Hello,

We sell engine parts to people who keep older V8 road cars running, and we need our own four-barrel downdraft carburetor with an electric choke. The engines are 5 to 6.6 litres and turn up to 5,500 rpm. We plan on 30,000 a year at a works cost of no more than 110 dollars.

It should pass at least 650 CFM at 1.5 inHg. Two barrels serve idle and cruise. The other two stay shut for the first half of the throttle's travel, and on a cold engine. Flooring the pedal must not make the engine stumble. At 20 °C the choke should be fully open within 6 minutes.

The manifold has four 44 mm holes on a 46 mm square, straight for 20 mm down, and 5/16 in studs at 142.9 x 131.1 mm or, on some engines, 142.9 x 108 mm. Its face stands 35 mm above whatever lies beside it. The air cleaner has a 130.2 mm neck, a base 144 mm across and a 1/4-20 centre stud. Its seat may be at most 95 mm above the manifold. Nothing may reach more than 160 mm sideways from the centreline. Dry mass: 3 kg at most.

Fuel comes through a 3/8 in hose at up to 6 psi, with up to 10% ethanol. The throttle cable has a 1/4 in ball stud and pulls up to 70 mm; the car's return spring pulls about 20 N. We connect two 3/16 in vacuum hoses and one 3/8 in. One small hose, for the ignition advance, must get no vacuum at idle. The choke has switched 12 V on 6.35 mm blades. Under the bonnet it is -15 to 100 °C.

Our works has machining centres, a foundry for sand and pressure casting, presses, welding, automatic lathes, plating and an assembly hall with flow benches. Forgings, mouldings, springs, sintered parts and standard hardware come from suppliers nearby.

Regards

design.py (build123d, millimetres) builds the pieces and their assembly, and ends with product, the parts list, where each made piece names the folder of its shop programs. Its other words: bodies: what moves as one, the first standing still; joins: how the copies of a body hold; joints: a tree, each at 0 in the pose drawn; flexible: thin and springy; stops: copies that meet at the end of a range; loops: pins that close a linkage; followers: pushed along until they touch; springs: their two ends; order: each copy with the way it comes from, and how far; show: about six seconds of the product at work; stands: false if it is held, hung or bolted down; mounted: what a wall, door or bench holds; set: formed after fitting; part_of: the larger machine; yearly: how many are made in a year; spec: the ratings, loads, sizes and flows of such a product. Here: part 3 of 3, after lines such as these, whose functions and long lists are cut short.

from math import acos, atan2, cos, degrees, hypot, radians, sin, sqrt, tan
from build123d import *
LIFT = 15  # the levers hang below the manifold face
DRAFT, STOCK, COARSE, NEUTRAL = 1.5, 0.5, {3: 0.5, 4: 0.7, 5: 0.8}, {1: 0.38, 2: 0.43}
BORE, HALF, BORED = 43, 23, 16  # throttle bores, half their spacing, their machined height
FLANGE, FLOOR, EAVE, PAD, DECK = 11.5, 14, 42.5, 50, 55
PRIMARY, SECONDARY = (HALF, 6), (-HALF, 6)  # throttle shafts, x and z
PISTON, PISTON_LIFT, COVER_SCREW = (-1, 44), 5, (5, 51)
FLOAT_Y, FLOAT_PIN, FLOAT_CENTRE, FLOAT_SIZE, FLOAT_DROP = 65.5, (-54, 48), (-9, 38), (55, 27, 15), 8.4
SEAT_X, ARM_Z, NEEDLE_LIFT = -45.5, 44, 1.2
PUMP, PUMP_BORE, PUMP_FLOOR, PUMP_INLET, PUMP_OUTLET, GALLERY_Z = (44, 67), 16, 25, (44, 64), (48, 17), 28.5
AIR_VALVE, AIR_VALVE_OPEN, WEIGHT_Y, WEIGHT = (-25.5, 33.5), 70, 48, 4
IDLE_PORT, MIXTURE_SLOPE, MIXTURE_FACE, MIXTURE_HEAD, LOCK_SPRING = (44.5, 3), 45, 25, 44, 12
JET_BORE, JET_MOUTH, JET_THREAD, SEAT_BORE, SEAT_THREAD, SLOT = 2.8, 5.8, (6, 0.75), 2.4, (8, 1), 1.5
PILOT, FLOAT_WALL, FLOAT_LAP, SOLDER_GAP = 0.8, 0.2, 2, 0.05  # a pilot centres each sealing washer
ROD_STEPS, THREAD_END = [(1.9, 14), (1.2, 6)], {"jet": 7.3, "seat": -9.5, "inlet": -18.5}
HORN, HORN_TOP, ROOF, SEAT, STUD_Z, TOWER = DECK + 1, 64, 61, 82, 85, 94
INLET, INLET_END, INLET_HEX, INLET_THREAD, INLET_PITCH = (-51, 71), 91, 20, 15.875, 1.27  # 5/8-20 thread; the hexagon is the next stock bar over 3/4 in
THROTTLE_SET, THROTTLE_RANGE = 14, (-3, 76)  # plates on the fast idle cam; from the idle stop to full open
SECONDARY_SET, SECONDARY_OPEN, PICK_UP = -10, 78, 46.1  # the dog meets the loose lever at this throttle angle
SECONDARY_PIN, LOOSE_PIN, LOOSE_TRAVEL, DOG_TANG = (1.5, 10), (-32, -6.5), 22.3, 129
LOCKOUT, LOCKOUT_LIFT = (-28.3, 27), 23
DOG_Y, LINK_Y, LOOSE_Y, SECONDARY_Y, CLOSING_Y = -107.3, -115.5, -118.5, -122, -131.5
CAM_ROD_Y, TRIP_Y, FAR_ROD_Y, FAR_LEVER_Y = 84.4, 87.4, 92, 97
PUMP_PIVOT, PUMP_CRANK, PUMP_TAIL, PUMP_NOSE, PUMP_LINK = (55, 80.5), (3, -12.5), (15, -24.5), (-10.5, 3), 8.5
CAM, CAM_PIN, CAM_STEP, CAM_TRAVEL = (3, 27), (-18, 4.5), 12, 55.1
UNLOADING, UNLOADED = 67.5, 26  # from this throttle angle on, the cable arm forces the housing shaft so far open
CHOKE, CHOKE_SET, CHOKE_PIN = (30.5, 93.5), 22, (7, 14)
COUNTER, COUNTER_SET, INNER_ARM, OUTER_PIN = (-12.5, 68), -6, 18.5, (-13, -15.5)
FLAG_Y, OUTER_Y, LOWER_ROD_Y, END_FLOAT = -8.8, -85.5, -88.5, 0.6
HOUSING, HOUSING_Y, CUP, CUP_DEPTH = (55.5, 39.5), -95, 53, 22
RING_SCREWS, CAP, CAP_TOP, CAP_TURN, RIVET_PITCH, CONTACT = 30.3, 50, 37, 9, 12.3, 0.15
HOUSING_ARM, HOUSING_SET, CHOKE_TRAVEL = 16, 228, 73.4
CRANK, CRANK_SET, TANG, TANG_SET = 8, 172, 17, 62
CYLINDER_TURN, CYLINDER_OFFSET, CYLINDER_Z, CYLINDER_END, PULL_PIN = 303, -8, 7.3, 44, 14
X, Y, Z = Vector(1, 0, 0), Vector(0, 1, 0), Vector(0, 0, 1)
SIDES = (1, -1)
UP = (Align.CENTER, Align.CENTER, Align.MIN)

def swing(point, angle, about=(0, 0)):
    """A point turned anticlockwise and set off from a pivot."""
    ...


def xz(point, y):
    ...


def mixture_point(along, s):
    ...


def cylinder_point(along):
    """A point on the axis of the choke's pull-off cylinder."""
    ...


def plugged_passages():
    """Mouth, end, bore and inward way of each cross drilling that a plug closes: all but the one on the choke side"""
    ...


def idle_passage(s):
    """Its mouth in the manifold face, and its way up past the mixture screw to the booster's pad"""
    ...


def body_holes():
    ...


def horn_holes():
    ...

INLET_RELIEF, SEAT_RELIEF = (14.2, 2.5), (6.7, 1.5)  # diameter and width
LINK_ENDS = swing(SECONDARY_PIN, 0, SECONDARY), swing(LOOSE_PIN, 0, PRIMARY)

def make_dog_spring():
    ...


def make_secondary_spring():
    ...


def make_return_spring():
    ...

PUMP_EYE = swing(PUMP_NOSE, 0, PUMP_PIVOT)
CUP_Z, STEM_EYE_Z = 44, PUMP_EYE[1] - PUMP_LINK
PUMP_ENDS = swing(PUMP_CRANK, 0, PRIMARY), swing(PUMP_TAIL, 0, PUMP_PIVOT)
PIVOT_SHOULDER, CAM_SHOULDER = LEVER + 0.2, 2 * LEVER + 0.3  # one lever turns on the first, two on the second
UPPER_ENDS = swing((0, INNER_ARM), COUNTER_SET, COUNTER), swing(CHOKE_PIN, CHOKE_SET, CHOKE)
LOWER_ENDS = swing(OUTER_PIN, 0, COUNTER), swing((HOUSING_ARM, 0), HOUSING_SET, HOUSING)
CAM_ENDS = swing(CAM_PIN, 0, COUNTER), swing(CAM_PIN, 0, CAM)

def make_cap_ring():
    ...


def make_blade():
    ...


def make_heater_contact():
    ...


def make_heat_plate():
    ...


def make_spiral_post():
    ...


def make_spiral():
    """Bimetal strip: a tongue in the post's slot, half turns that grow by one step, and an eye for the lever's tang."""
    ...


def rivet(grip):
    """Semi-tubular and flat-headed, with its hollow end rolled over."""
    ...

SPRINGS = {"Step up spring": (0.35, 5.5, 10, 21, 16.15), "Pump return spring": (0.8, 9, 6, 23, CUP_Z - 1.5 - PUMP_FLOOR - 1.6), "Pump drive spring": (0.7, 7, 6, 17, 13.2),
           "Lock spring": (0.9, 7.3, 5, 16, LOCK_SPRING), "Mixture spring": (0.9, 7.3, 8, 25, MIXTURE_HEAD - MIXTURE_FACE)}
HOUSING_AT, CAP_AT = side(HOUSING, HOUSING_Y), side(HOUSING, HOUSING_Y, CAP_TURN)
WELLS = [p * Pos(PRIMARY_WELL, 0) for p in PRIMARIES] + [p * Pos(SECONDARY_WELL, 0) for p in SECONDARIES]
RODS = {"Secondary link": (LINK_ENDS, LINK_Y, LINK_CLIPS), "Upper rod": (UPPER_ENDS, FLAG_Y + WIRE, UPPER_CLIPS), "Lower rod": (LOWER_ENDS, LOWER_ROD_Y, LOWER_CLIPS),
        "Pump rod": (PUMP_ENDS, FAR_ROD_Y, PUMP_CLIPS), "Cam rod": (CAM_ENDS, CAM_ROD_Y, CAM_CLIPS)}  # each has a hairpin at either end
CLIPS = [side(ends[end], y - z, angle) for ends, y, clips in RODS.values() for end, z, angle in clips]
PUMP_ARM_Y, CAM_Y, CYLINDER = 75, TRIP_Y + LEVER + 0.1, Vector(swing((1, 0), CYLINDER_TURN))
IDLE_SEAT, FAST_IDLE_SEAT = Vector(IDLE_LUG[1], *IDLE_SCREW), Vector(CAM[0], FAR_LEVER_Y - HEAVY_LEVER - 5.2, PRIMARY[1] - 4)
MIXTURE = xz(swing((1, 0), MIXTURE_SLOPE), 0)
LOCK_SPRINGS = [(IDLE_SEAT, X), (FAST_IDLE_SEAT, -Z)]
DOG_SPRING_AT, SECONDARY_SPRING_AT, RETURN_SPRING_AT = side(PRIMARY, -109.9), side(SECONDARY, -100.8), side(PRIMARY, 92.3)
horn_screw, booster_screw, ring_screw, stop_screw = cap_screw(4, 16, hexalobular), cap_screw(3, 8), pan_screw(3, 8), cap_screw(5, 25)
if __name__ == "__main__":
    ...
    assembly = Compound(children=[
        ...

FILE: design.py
        *[CAP_AT * Pos(0, y, CAP_TOP + 1.2) * make_blade() for y in (0, -RIVET_PITCH)],  # Blade
        CAP_AT * Pos(0, 0, CAP_TOP - 3 - CONTACT) * make_heater_contact(),  # Heater contact-1
        CAP_AT * Pos(0, 0, CAP_TOP + 2) * rivet(5 + CONTACT),  # Plus rivet-1
        CAP_AT * Pos(0, -RIVET_PITCH, CAP_TOP + 2) * rivet(10),  # Ground rivet-1
        CAP_AT * Pos(0, RIVET_PITCH, CAP_TOP - 1) * rivet(7),  # Plate rivet-1
        CAP_AT * Pos(0, 0, CAP_TOP - 7) * Cylinder(8, 1.5, align=UP),  # Heater-1
        CAP_AT * Pos(0, 0, CAP_TOP - 8) * make_heat_plate(),  # Heat plate-1

        HOUSING_AT * Pos(0, 0, CAP_TOP - 8) * Rot(0, 0, TANG_SET) * make_spiral_post(),  # Spiral post-1
        HOUSING_AT * Pos(0, 0, CAP_TOP - 17) * Rot(0, 0, TANG_SET) * make_spiral(),  # Spiral-1
        HOUSING_AT * Pos(0, 0, CUP_DEPTH + 1.5) * make_cap_ring(),  # Cap ring-1
        *[HOUSING_AT * Pos(*swing((RING_SCREWS, 0), 120 * k), CUP_DEPTH + 3) * ring_screw for k in range(3)],  # Ring screw
    ])
    assembly.locate(Pos(0, 0, LIFT))


# ---------------------------------------------------------------- product

def at(point, y=None):
    """A point of the product, which stands LIFT above the floor."""
    return [round(v, 3) for v in (Vector(point) if y is None else xz(point, y)) + Z * LIFT]


def copies(name, *numbers):
    return [f"{name}-{n}" for n in numbers or (1,)]


def span(name, first, last):
    return copies(name, *range(first, last + 1))


def ones(*names):
    return [f"{name}-1" for name in names]


def put(names, way, travel=40, **more):
    return {"put": [names] if isinstance(names, str) else names, "from": [round(v, 4) for v in Vector(way).normalized()], "travel": travel, **more}


def group(name, first, *steps):
    return {"group": name, "steps": [{"put": [first]}, *steps]}


def pivot(name, on, point, y, **more):
    return {"name": name, "type": "hinge", "on": on, "moves": name, "at": at(point, y), "axis": [0, -1, 0], **more}


def slide(name, point, axis, **more):
    return {"name": name, "type": "slide", "on": "frame", "moves": name, "at": at(point), "axis": list(axis), **more}


def setting(name, point, axis, turns, screw, spring, **more):
    return {**slide(name, point, axis, **more), "type": "screw", "pitch": COARSE[5], "range": turns, "holds_by": [spring, screw]}


def clip(n):
    return put(f"Hairpin-{n}", -CLIPS[n - 1].x_axis.direction, 10)


def loop(first, second, point, y):
    return {"between": [first, second], "at": at(point, y), "axis": [0, -1, 0]}


def legs(copy, first, second, place, spring):
    a, b = (at((place * Pos(tip)).position) for tip in spring.tips)
    return {"copy": copy, "from": [first, a], "to": [second, b]}


def upright(copy, first, second, x, y, z):
    return {"copy": copy, "from": [first, at((x, y, z))], "to": [second, at((x, y, z + SPRINGS[copy[:-2]][4]))]}


def made(material, finish, *names, **more):
    return {name: {"folder": name.lower().replace(" ", "_"), "material": material, "finish": finish, **more} for name in names}


def bought_screw(kind, d, length):
    return {"bought": f"{kind} screw M{d}x{length}{PATCH}", "material": "bolt steel 23MnB4", "finish": YELLOW, "threads": male(d, COARSE[d], 0, -length)}


def male(d, pitch, z0, z1):
    return [{"male": True, "d": d, "pitch": pitch, "from": [0, 0, z0], "to": [0, 0, z1]}]


def female(holes):
    return [{"male": False, "d": h["tap"], "pitch": h["pitch"], "from": list(h["at"]), "to": list(Vector(h["at"]) + Vector(h["along"]) * h["tap_depth"])} for h in holes if "tap" in h]


YELLOW, BRIGHT, PATCH = "#c9b45c zinc steel", "zinc steel", " with locking patch"
DOWN_CYLINDER, OUT = xz(tuple(CYLINDER), 0), -Y
PLATE_WAYS = [xz(swing((0, -1), angle), 0) for angle in (THROTTLE_SET, SECONDARY_SET)]
CHOKE_UP, COUNTER_UP = (xz(swing((0, 1), angle), 0) for angle in (CHOKE_SET, COUNTER_SET))
BOOSTERS = ones("Left booster", "Right booster") + copies("Secondary booster", 1, 2)
FULL_THROTTLE = {"choke": CHOKE_TRAVEL, "throttle": THROTTLE_RANGE[1]}
CRANK_PIN, PISTON_PIN = swing((CRANK, 0), CRANK_SET, HOUSING), swing(cylinder_point(PULL_PIN), 0, HOUSING)

product = {
    "name": "Four-barrel carburetor with electric choke",
    "yearly": 30000,
    "pieces": {
        **made("aluminium A380", "polished aluminium", "Body", threads=female(body_holes())),
        **made("aluminium A380", "polished aluminium", "Air horn", threads=female(horn_holes())),
        **made("zinc", "zinc", "Left booster", "Right booster", "Secondary booster", "Pump nozzle", "Choke housing"),
        **made("card", "dark grey paint", "Horn gasket", "Primary gasket", "Secondary gasket", "Nozzle gasket"),  # fuel-proof gasket fibre
        **made("rubber FKM", "black rubber", "Pump cup", "Needle tip", "Tang sleeve"),
        **made("bakelite", "black plastic", "Choke cap"),
        **made("steel DC01", YELLOW, "Dog", "Loose lever", "Secondary lever", "Outer lever", "Inner lever", "Fast idle lever", "Trip lever", "Lockout", "Pump arm", "Housing lever", "Spiral lever", "Cap ring"),
        **made("structural steel S355", YELLOW, "Throttle lever", "Closing lever", "Fast idle cam"),
        **made("steel DC01", BRIGHT, "Throttle plate", "Air valve plate", "Air valve weight", "Choke plate", "Choke bracket", "Piston cover"),
        **made("mild steel S235", YELLOW, "Secondary link", "Upper rod", "Lower rod", "Cam rod", "Pump rod", "Pump link", "Piston link", "Lever hub", "Air valve shaft"),
        **made("free-cutting steel 11SMnPb30", YELLOW, "Primary shaft", "Secondary shaft", "Countershaft", "Housing shaft"),
        **made("free-cutting steel 11SMnPb30", "blackened steel", "Choke shaft"),
        **made("free-cutting steel 11SMnPb30", YELLOW, "Inlet fitting", threads=male(INLET_THREAD, INLET_PITCH, -PILOT - INLET_RELIEF[1], THREAD_END["inlet"])),
        **made("cold-heading steel C10C", YELLOW, "Pump stem"),
        **made("cold-heading steel C10C", YELLOW, "Pivot screw", threads=male(4, COARSE[4], PIVOT_SHOULDER, PIVOT_SHOULDER + 6)),  # set with thread locker
        **made("cold-heading steel C10C", YELLOW, "Cam screw", threads=male(4, COARSE[4], CAM_SHOULDER, CAM_SHOULDER + 6)),
        **made("cold-heading steel C10C", YELLOW, "Mixture screw", threads=male(5, COARSE[5], 0.8, MIXTURE_HEAD - 13)),
        **made("brass C360", "brass", "Main jet", threads=male(*JET_THREAD, 1.3, THREAD_END["jet"])),
        **made("brass C360", "brass", "Inlet seat", threads=male(*SEAT_THREAD, -PILOT - SEAT_RELIEF[1], THREAD_END["seat"])),
        **made("brass C360", "brass", "Needle", "Step up piston", "Pull off piston", "Small nipple", "Large nipple", "Booster plug", "Cylinder plug", "Spiral post"),
        **made("aluminium 6061-T6", "aluminium", "Inlet plug"),
        **made("aluminium 5052-H32", "aluminium", "Plug"),
        **made("brass C260", "brass", "Metering rod", "Emulsion tube", "Idle tube", "Float shell", "Float lid", "Float arm", "Heat plate", "Blade"),
        **made("phosphor bronze", "brass", "Heater contact", flexible=True),
        **made("spring steel", YELLOW, "Dog spring", "Secondary spring", "Return spring"),
        **made("stainless steel 304", "stainless steel", *SPRINGS),
        **{name: {"bought": size + PATCH, "finish": YELLOW} for name, size in (("Booster screw", "ISO4762 M3x8"), ("Plate screw", "ISO7380 M3x4"), ("Choke screw", "ISO4017 M3x4"))},
        **{name: {"bought": f"semi-tubular rivet 3 mm for a grip of {grip}", "material": "brass C260", "finish": "brass", "set": True} for name, grip in (("Plus rivet", 5 + CONTACT), ("Ground rivet", 10), ("Plate rivet", 7))},
        "Speed screw": {"bought": "ISO4762 M5x25", "finish": YELLOW},
        "Fast idle nut": {"bought": "DIN 929 hexagon weld nut M5", "material": "cold-heading steel C10C", "finish": YELLOW, "threads": [{**male(5, COARSE[5], 0, 4)[0], "male": False}]},
        "Horn screw": bought_screw("ISO 14579 hexalobular cap", 4, 16),
        "Ring screw": bought_screw("ISO 14583 hexalobular pan head", 3, 8),
        "Lug screw": bought_screw("ISO 14583 hexalobular pan head", 4, 20),
        "Housing screw": bought_screw("ISO 14583 hexalobular pan head", 4, 25),
        "Shaft screw": bought_screw("hexagon washer head", 4, 8),
        "Lever screw": bought_screw("hexagon washer head", 3, 6),
        "Cover screw": bought_screw("hexagon washer head", 3, 8),
        "Choke filter": {"bought": "sintered bronze filter disc 6 x 2, to press in", "material": "phosphor bronze", "finish": "brass"},
        "Inlet strainer": {"bought": "strainer 11 x 2, 0.15 mm stainless gauze in a brass ring, to press in", "material": "brass C260", "finish": "brass"},  # drawn as its ring; the gauze is too fine
        "Check ball": {"bought": "BALL 4", "material": "stainless steel 420"},
        **{name: {"bought": size, "material": "stainless steel 304"} for name, size in (("Check weight", "ISO2338 4x10"), ("Float pin", "ISO2338 2x16"), ("Ball retainer", "ISO7089 M6"))},
        "Stop pin": {"bought": "ISO 8752 slotted spring pin 2.5 x 16", "material": "spring steel", "finish": "steel"},
        "Cup washer": {"bought": "ISO7089 M4"},
        "Stem clip": {"bought": "DIN6799 3.2"},
        "Hairpin": {"bought": "hairpin clip 0.7 for a 3 mm rod", "material": "spring steel", "finish": BRIGHT, "flexible": True},
        "Port ring": {"bought": "ORING 3x1.5", "material": "rubber FKM"},
        **{name: {"bought": f"fibre sealing washer {size}", "material": "phenolic laminate", "finish": "dark grey plastic"}  # vulcanised fibre
           for name, size in (("Inlet washer", "16 x 22 x 1"), ("Seat washer", "8 x 11 x 1"))},
        "Heater": {"bought": "PTC heater disc 16 x 1.5, 12 V 10 W, self-limiting", "material": "ceramic", "finish": "grey paint", "grams": 2.5},
        "Spiral": {"bought": "bimetal choke spiral 6 x 0.5, 2.2 deg/K", "material": "spring steel", "finish": "steel", "flexible": True},  # thermostat bimetal TB20110
    },
    "bodies": {
        "frame": ["Body-1"],
        "throttle": ones("Primary shaft", "Throttle lever", "Closing lever") + copies("Throttle plate", 1, 2) + span("Plate screw", 1, 4) + copies("Shaft screw", 1, 3) + ["Fast idle nut-1", "Lock spring-2"],
        **{f"mixture {n}": [f"Mixture screw-{n}"] for n in (1, 2)},
        "idle speed": ["Speed screw-1"],
        "fast idle": ["Speed screw-2"],
        "lockout": ["Lockout-1"],
        "cap": ones("Choke cap", "Plus rivet", "Ground rivet", "Plate rivet", "Heater contact", "Heater", "Heat plate", "Spiral post", "Spiral") + copies("Blade", 1, 2),
        "dog": ["Dog-1"],
        "loose lever": ones("Loose lever", "Lever hub"),
        "link": ["Secondary link-1", *copies("Hairpin", 1, 2)],
        "secondary": ones("Secondary shaft", "Secondary lever", "Stop pin") + copies("Throttle plate", 3, 4) + span("Plate screw", 5, 8) + ["Shaft screw-2"],
        "air valve": ["Air valve shaft-1", *copies("Air valve plate", 1, 2), *copies("Air valve weight", 1, 2), *span("Plate screw", 9, 12)],
        "pump rod": ["Pump rod-1", *copies("Hairpin", 7, 8)],
        "pump arm": ["Pump arm-1"],
        "pump link": ["Pump link-1"],
        "plunger": ones("Pump stem", "Pump drive spring", "Stem clip"),
        "cup": ones("Pump cup", "Cup washer"),
        **{f"float {n}": [f"Float arm-{n}", f"Float shell-{n}", f"Float lid-{n}"] for n in (1, 2)},
        **{f"needle {n}": [f"Needle-{n}", f"Needle tip-{n}"] for n in (1, 2)},
        **{f"step up {n}": [f"Step up piston-{n}", f"Metering rod-{n}"] for n in (1, 2)},
        "choke": ones("Housing shaft", "Housing lever", "Spiral lever", "Tang sleeve") + copies("Lever screw", 3, 4),
        "lower rod": ["Lower rod-1", *copies("Hairpin", 5, 6)],
        "countershaft": ones("Countershaft", "Inner lever", "Outer lever", "Fast idle lever") + copies("Lever screw", 1, 2, 5),
        "upper rod": ["Upper rod-1", *copies("Hairpin", 3, 4)],
        "choke plate": ones("Choke shaft", "Choke plate", "Choke bracket") + copies("Choke screw", 1, 2),
        "cam rod": ["Cam rod-1", *copies("Hairpin", 9, 10)],
        "trip lever": ["Trip lever-1"],
        "cam": ["Fast idle cam-1"],
        "piston link": ["Piston link-1"],
        "pull off": ["Pull off piston-1"],
    },
    "joins": [
        *([name, "Body-1", "press"] for name in span("Plug", 1, 6)),  # then spread by a punch in the dimple
        *([name, "Body-1", "press"] for name in copies("Small nipple", 1, 2) + ["Large nipple-1"] + copies("Booster plug", 5, 6)),
        ["Inlet plug-1", "Air horn-1", "press"],
        ["Inlet strainer-1", "Inlet fitting-1", "press"],
        *([f"{name}-{n}", BOOSTERS[n - 1], "press"] for name, count in (("Emulsion tube", 4), ("Booster plug", 4), ("Idle tube", 2)) for n in range(1, count + 1)),
        *(["Air valve shaft-1", f"Air valve weight-{n}", "stake"] for n in (1, 2)),
        *([f"Float shell-{n}", f"{other}-{n}", "solder"] for n in (1, 2) for other in ("Float lid", "Float arm")),
        *([f"Needle tip-{n}", f"Needle-{n}", "overmould"] for n in (1, 2)),
        *([f"Hairpin-{2 * k + n}", f"{name}-1", "clamp"] for k, name in enumerate(RODS) for n in (1, 2)),
        ["Stop pin-1", "Secondary shaft-1", "press"],
        ["Loose lever-1", "Lever hub-1", "braze"],
        ["Choke bracket-1", "Choke plate-1", "weld"],
        *([name, "Choke housing-1", "press"] for name in ones("Cylinder plug", "Choke filter")),
        ["Spiral post-1", "Heat plate-1", "solder"],
        ["Fast idle nut-1", "Throttle lever-1", "weld"],
        *([f"{name} rivet-1", other, "stake"] for name, other in (("Plus", "Heater contact-1"), ("Ground", "Heat plate-1"), ("Plate", "Heat plate-1"))),
        ["Spiral-1", "Spiral post-1", "crimp"],
        ["Tang sleeve-1", "Spiral lever-1", "press"],
        ["Check ball-1", "Body-1", "rests"],
        ["Check ball-2", "Body-1", "rests"],
    ],

    "joints": [
        pivot("throttle", "frame", PRIMARY, 0, range=list(THROTTLE_RANGE), after={"choke": CHOKE_TRAVEL}),
        pivot("dog", "throttle", PRIMARY, DOG_Y, range=[PICK_UP - THROTTLE_RANGE[1] - 0.5, 0]),
        pivot("secondary", "frame", SECONDARY, 0, range=[-SECONDARY_OPEN, 0], after=FULL_THROTTLE),  # the dog drives it through the loose lever and the link
        pivot("link", "secondary", LINK_ENDS[0], SECONDARY_Y),
        pivot("loose lever", "frame", PRIMARY, LOOSE_Y),  # it turns on the primary shaft
        pivot("air valve", "frame", AIR_VALVE, 0, range=[-AIR_VALVE_OPEN, 0], holds_by="load"),  # it damps the air, and does not seal
        pivot("pump rod", "throttle", PUMP_ENDS[0], FAR_LEVER_Y + 1),
        pivot("pump arm", "frame", PUMP_PIVOT, PUMP_ARM_Y - 1),
        pivot("pump link", "pump arm", PUMP_EYE, PUMP_ARM_Y - 1),
        slide("plunger", (*PUMP, CUP_Z), Z),
        slide("cup", (*PUMP, CUP_Z), Z, on="plunger", range=[0, 6], holds_by="load", after=FULL_THROTTLE),
        *(setting(f"mixture {n}", mixture_point(MIXTURE_FACE, s), MIXTURE, [-450, 900], f"Mixture screw-{n}", f"Mixture spring-{n}") for n, s in enumerate(SIDES, 1)),
        setting("idle speed", IDLE_SEAT, X, [-720, 540], "Speed screw-1", "Lock spring-1", after={"throttle": 15}),
        setting("fast idle", FAST_IDLE_SEAT, -Z, [-720, 450], "Speed screw-2", "Lock spring-2", on="throttle", after={"throttle": 15}),
        pivot("lockout", "frame", LOCKOUT, CAM_Y - 1, range=[-LOCKOUT_LIFT, 0]),
        *(pivot(f"float {n}", "frame", FLOAT_PIN, s * FLOAT_Y, range=[0, FLOAT_DROP], holds_by="load") for n, s in enumerate(SIDES, 1)),
        *(slide(f"needle {n}", (SEAT_X, s * FLOAT_Y, PAD), Z, range=[0, NEEDLE_LIFT]) for n, s in enumerate(SIDES, 1)),
        *(slide(f"step up {n}", (PISTON[0], s * PISTON[1], TOWER - 7), Z, range=[-PISTON_LIFT, 0], holds_by="load") for n, s in enumerate(SIDES, 1)),
        pivot("choke", "frame", HOUSING, HOUSING_Y, range=[0, CHOKE_TRAVEL], holds_by="load"),  # the spiral holds it shut when cold and turns it open when heated
        pivot("cap", "frame", HOUSING, HOUSING_Y - CUP_DEPTH, range=[-20, 20], holds_by=["Cap ring-1", "Choke cap-1"]),  # lean to rich, with the ring screws eased
        pivot("lower rod", "choke", LOWER_ENDS[1], HOUSING_Y + 10),
        pivot("countershaft", "frame", COUNTER, 0),
        pivot("upper rod", "countershaft", UPPER_ENDS[0], FLAG_Y),
        pivot("choke plate", "frame", CHOKE, 0),
        pivot("cam rod", "countershaft", CAM_ENDS[0], TRIP_Y + 1),
        pivot("trip lever", "frame", CAM, TRIP_Y + 1),
        pivot("cam", "frame", CAM, CAM_Y + 1, range=[0, CAM_TRAVEL]),
        pivot("piston link", "choke", CRANK_PIN, HOUSING_Y - 7),
        slide("pull off", xz(PISTON_PIN, HOUSING_Y - CYLINDER_Z), DOWN_CYLINDER),
    ],
    "loops": [
        loop("link", "loose lever", LINK_ENDS[1], LOOSE_Y - 1),
        loop("pump rod", "pump arm", PUMP_ENDS[1], TRIP_Y + 1),
        loop("pump link", "plunger", (PUMP[0], STEM_EYE_Z), PUMP[1]),
        loop("lower rod", "countershaft", LOWER_ENDS[0], LOWER_ROD_Y - 4),
        loop("upper rod", "choke plate", UPPER_ENDS[1], FLAG_Y),
        loop("cam rod", "trip lever", CAM_ENDS[1], TRIP_Y + 1),
        loop("piston link", "pull off", PISTON_PIN, HOUSING_Y - CYLINDER_Z),
    ],
    "followers": [
        {"joint": "dog", "between": ["Dog-1", "Loose lever-1"], "toward": 1},
        {"joint": "cam", "between": ["Fast idle cam-1", "Trip lever-1"], "toward": 1},
        {"joint": "lockout", "between": ["Lockout-1", "Trip lever-1"], "toward": 1},
        *({"joint": f"needle {n}", "between": [f"Needle-{n}", f"Float arm-{n}"], "toward": -1} for n in (1, 2)),
    ],
    "stops": [
        {"joint": "throttle", "at": THROTTLE_RANGE[0], "between": ["Throttle lever-1", "Speed screw-1"]},
        {"joint": "throttle", "at": THROTTLE_RANGE[1], "between": ["Throttle lever-1", "Body-1"]},
        {"joint": "secondary", "at": 0, "between": ["Throttle plate-3", "Body-1"]},
        {"joint": "secondary", "at": -SECONDARY_OPEN, "between": ["Stop pin-1", "Body-1"]},
        {"joint": "lockout", "at": 0, "between": ["Lockout-1", "Secondary shaft-1"]},
        {"joint": "cup", "at": 0, "between": ["Pump cup-1", "Pump stem-1"]},
        {"joint": "dog", "at": 0, "between": ["Dog-1", "Closing lever-1"]},
        {"joint": "air valve", "at": 0, "between": ["Air valve plate-1", "Secondary booster-2"]},
        {"joint": "air valve", "at": -AIR_VALVE_OPEN, "between": ["Air valve weight-1", "Air horn-1"]},
        {"joint": "choke", "at": 0, "between": ["Choke plate-1", "Air horn-1"]},
        {"joint": "choke", "at": CHOKE_TRAVEL, "between": ["Housing lever-1", "Choke housing-1"]},
        *({"joint": f"float {n}", "at": 0, "between": [f"Float arm-{n}", "Air horn-1"]} for n in (1, 2)),
        *({"joint": f"float {n}", "at": FLOAT_DROP, "between": [f"Float arm-{n}", f"Needle-{n}"]} for n in (1, 2)),
        *({"joint": f"needle {n}", "at": NEEDLE_LIFT, "between": [f"Needle tip-{n}", f"Inlet seat-{n}"]} for n in (1, 2)),
        *({"joint": f"step up {n}", "at": end, "between": [f"Step up piston-{n}", other]} for n in (1, 2) for end, other in ((0, f"Piston cover-{n}"), (-PISTON_LIFT, "Air horn-1"))),
    ],
    "springs": [
        legs("Dog spring-1", "dog", "throttle", DOG_SPRING_AT, make_dog_spring()),
        legs("Secondary spring-1", "frame", "secondary", SECONDARY_SPRING_AT, make_secondary_spring()),
        legs("Return spring-1", "throttle", "frame", RETURN_SPRING_AT, make_return_spring()),
        upright("Pump return spring-1", "frame", "plunger", *PUMP, PUMP_FLOOR + 1.6),
        upright("Pump drive spring-1", "cup", "plunger", *PUMP, CUP_Z + 2.8),
        *({"copy": f"Lock spring-{n}", "from": [on, at(p)], "to": [moves, at(p + way * LOCK_SPRING)]}
          for n, ((p, way), on, moves) in enumerate(zip(LOCK_SPRINGS, ("frame", "throttle"), ("idle speed", "fast idle")), 1)),
        *({"copy": f"Mixture spring-{n}", "from": ["frame", at(mixture_point(MIXTURE_FACE, s))], "to": [f"mixture {n}", at(mixture_point(MIXTURE_HEAD, s))]} for n, s in enumerate(SIDES, 1)),
        *(upright(f"Step up spring-{n}", "frame", f"step up {n}", PISTON[0], s * PISTON[1], TOWER - 30.15) for n, s in enumerate(SIDES, 1)),
        {"copy": "Spiral-1", "from": ["cap", at(HOUSING, HOUSING_Y - 23)], "to": ["choke", at(swing((TANG, 0), TANG_SET, HOUSING), HOUSING_Y - 23)]},
    ],
    "order": [
        {"put": ["Body-1"]},
        *(put(f"Plug-{n}", -way) for n, (*_, way) in enumerate(plugged_passages(), 1)),
        *(put(f"Booster plug-{n}", -idle_passage(s)[1], 10) for n, s in enumerate(SIDES, 5)),
        put(copies("Small nipple", 1, 2) + ["Large nipple-1"], X),
        put(ones("Primary shaft", "Secondary shaft"), OUT, 240), put("Stop pin-1", -X),
        put(span("Throttle plate", 1, 4), -Z), *(put(span("Plate screw", 4 * n + 1, 4 * n + 4), way) for n, way in enumerate(PLATE_WAYS)),
        put("Dog-1", OUT), put("Dog spring-1", OUT), put("Secondary spring-1", OUT),
        group("loose lever", "Lever hub-1", put("Loose lever-1", OUT), put("Secondary link-1", Y), clip(2)),
        put("@loose lever", OUT), put("Secondary lever-1", OUT), clip(1), put("Closing lever-1", OUT), put(copies("Shaft screw", 1, 2), OUT),
        put(copies("Mixture spring", 1, 2), MIXTURE), put(copies("Mixture screw", 1, 2), MIXTURE, 50),
        put(span("Main jet", 1, 4), Z, 60),
        group("air valve", "Air valve shaft-1", put("Air valve weight-1", Y), put("Air valve weight-2", OUT), put(copies("Air valve plate", 1, 2), Z), put(span("Plate screw", 9, 12), Z)),
        put("@air valve", Z), put(copies("Primary gasket", 1, 2) + copies("Secondary gasket", 1, 2) + ["Nozzle gasket-1"], Z),
        *(step for n, name in enumerate(BOOSTERS, 1) for step in (
            group(f"booster {n}", name, put(f"Booster plug-{n}", WELLS[n - 1].x_axis.direction, 10), put([f"Emulsion tube-{n}"] + [f"Idle tube-{n}"] * (n < 3), -Z)), put(f"@booster {n}", Z))),
        put(copies("Check ball", 1, 2), Z), put(ones("Check weight", "Ball retainer"), Z), put(ones("Pump nozzle", "Pump return spring"), Z), put(span("Booster screw", 1, 10), Z),
        group("plunger", "Pump stem-1", put("Pump cup-1", Z), put("Cup washer-1", Z), put("Pump drive spring-1", Z), put("Stem clip-1", -X, 10)),
        put("@plunger", Z),
        group("choke plate", "Choke plate-1", put("Choke bracket-1", CHOKE_UP)),
        *(group(f"float {n}", f"Float shell-{n}", put(f"Float lid-{n}", Y), put(f"Float arm-{n}", -X)) for n in (1, 2)),
        *(group(f"needle {n}", f"Needle-{n}", put(f"Needle tip-{n}", Z, 10)) for n in (1, 2)),
        group("fitting", "Inlet fitting-1", put("Inlet strainer-1", Y, 10)),
        group("horn", "Air horn-1", put("Inlet plug-1", Y), put("Inlet washer-1", OUT), put("@fitting", OUT), put(ones("Choke shaft", "Countershaft"), OUT, 190),
              put("@choke plate", Z), put(copies("Choke screw", 1, 2), CHOKE_UP), put("Inner lever-1", COUNTER_UP), put("Lever screw-5", COUNTER_UP),
              {"put": ["Upper rod-1"], "path": [[0, 8, 0], [0, 0, 40]]}, clip(3), clip(4),
              put("Horn gasket-1", -Z), put(copies("Seat washer", 1, 2), -Z), put(copies("Inlet seat", 1, 2), -Z), put("@needle 1", -Z), put("@needle 2", -Z), put("@float 1", -Z), put("@float 2", -Z), put("Float pin-1", Y), put("Float pin-2", OUT)),
        put("@horn", Z, 60), put(span("Horn screw", 1, 8), Z),
        put(copies("Step up spring", 1, 2), Z),
        *(step for n, s in enumerate(SIDES, 1) for step in (group(f"step up {n}", f"Step up piston-{n}", put(f"Metering rod-{n}", Y * s, 15)), put(f"@step up {n}", Z, 80))),
        put(copies("Piston cover", 1, 2), Z), put(copies("Cover screw", 1, 2), Z),
        put(ones("Pump link", "Return spring"), Y),
        put(ones("Pump arm", "Lockout"), Y), put(copies("Pivot screw", 1, 2), Y), put("Pump rod-1", Y), clip(8),
        group("cam rod", "Cam rod-1", put(ones("Trip lever", "Fast idle lever"), Y), clip(9), clip(10)), put("@cam rod", Y), put("Fast idle cam-1", Y), put(["Cam screw-1", "Lever screw-2"], Y),
        group("throttle lever", "Throttle lever-1", put("Fast idle nut-1", Z)), put("@throttle lever", Y), put("Shaft screw-3", Y), clip(7),
        put("Lock spring-1", X), put("Speed screw-1", X), put("Lock spring-2", -Z), put("Speed screw-2", -Z),
        group("pull off", "Pull off piston-1", put("Piston link-1", Y, 10)),
        group("housing", "Choke housing-1", put("@pull off", DOWN_CYLINDER, 60), put("Cylinder plug-1", DOWN_CYLINDER), put("Housing shaft-1", OUT), put("Spiral lever-1", OUT), put("Lever screw-3", OUT), put("Tang sleeve-1", OUT),
              put("Choke filter-1", Y), put("Lower rod-1", Y), put("Housing lever-1", Y), put("Lever screw-4", Y), clip(6), put("Port ring-1", Y)),
        put("@housing", OUT, 60), put(ones("Lug screw", "Housing screw"), OUT), put("Outer lever-1", OUT), put("Lever screw-1", OUT), clip(5),
        group("heat plate", "Heat plate-1", put("Spiral post-1", Y)),
        group("cap", "Choke cap-1", put(copies("Blade", 1, 2), OUT), put("Heater contact-1", Y), put("Plus rivet-1", OUT), put("Heater-1", Y), put("@heat plate", Y), put(ones("Ground rivet", "Plate rivet"), OUT), put("Spiral-1", Y)),
        put("@cap", OUT), put("Cap ring-1", OUT), put(span("Ring screw", 1, 3), OUT),
    ],
    "show": [
        {"move": {"throttle": UNLOADING, "float 1": FLOAT_DROP, "float 2": FLOAT_DROP}, "seconds": 0.6, "steady": True},
        {"move": {"throttle": THROTTLE_RANGE[1], "choke": UNLOADED}, "seconds": 0.4, "steady": True},
        {"move": {"throttle": 0, "step up 1": -PISTON_LIFT, "step up 2": -PISTON_LIFT}, "seconds": 0.5},
        {"move": {"choke": CHOKE_TRAVEL}, "seconds": 0.9},
        {"move": {"throttle": PICK_UP, "step up 1": 0, "step up 2": 0}, "seconds": 0.7, "steady": True},
        {"move": {"throttle": PICK_UP + LOOSE_TRAVEL, "secondary": -SECONDARY_OPEN}, "seconds": 0.6, "steady": True},
        {"move": {"throttle": THROTTLE_RANGE[1], "air valve": -AIR_VALVE_OPEN}, "seconds": 0.6},
        {"move": {"throttle": PICK_UP, "secondary": 0, "air valve": 0}, "seconds": 0.5, "steady": True},
        {"move": {"throttle": 0}, "seconds": 0.5, "steady": True},
        {"move": {"choke": 0, "float 1": 0, "float 2": 0}, "seconds": 0.7},
    ],
    "spec": {
        "grams": 2700, "volts": 12, "watts": 10, "hot": {"Heater-1": 120},
        "mates": [["Body-1", "holes 142.9 x 131.1"], ["Air horn-1", "1/4-20"]],
        "work": [{"drive": "throttle", "by": "foot", "out": "plunger", "travel": 6}, {"drive": "choke", "by": "spring", "out": "choke plate", "travel": 66}],
        "flows": [
            *({"of": "petrol", "bar": 0.41, "in": at(INLET, -INLET_END - 26), "out": at((SEAT_X + 4, s * FLOAT_Y, HORN - 3)), "bore": 1.5,
               "open": {"float 1": 0, "float 2": 0}, "shut": {"float 1": FLOAT_DROP, "float 2": FLOAT_DROP}} for s in SIDES),
            {"of": "air", "in": at((12, HALF, 72)), "out": at((HALF + 12, HALF, 10)), "open": FULL_THROTTLE, "bore": 10},
        ],
    },
    "stands": False,
    "mounted": ["Body-1"],
    "part_of": "V8 petrol engine",
}
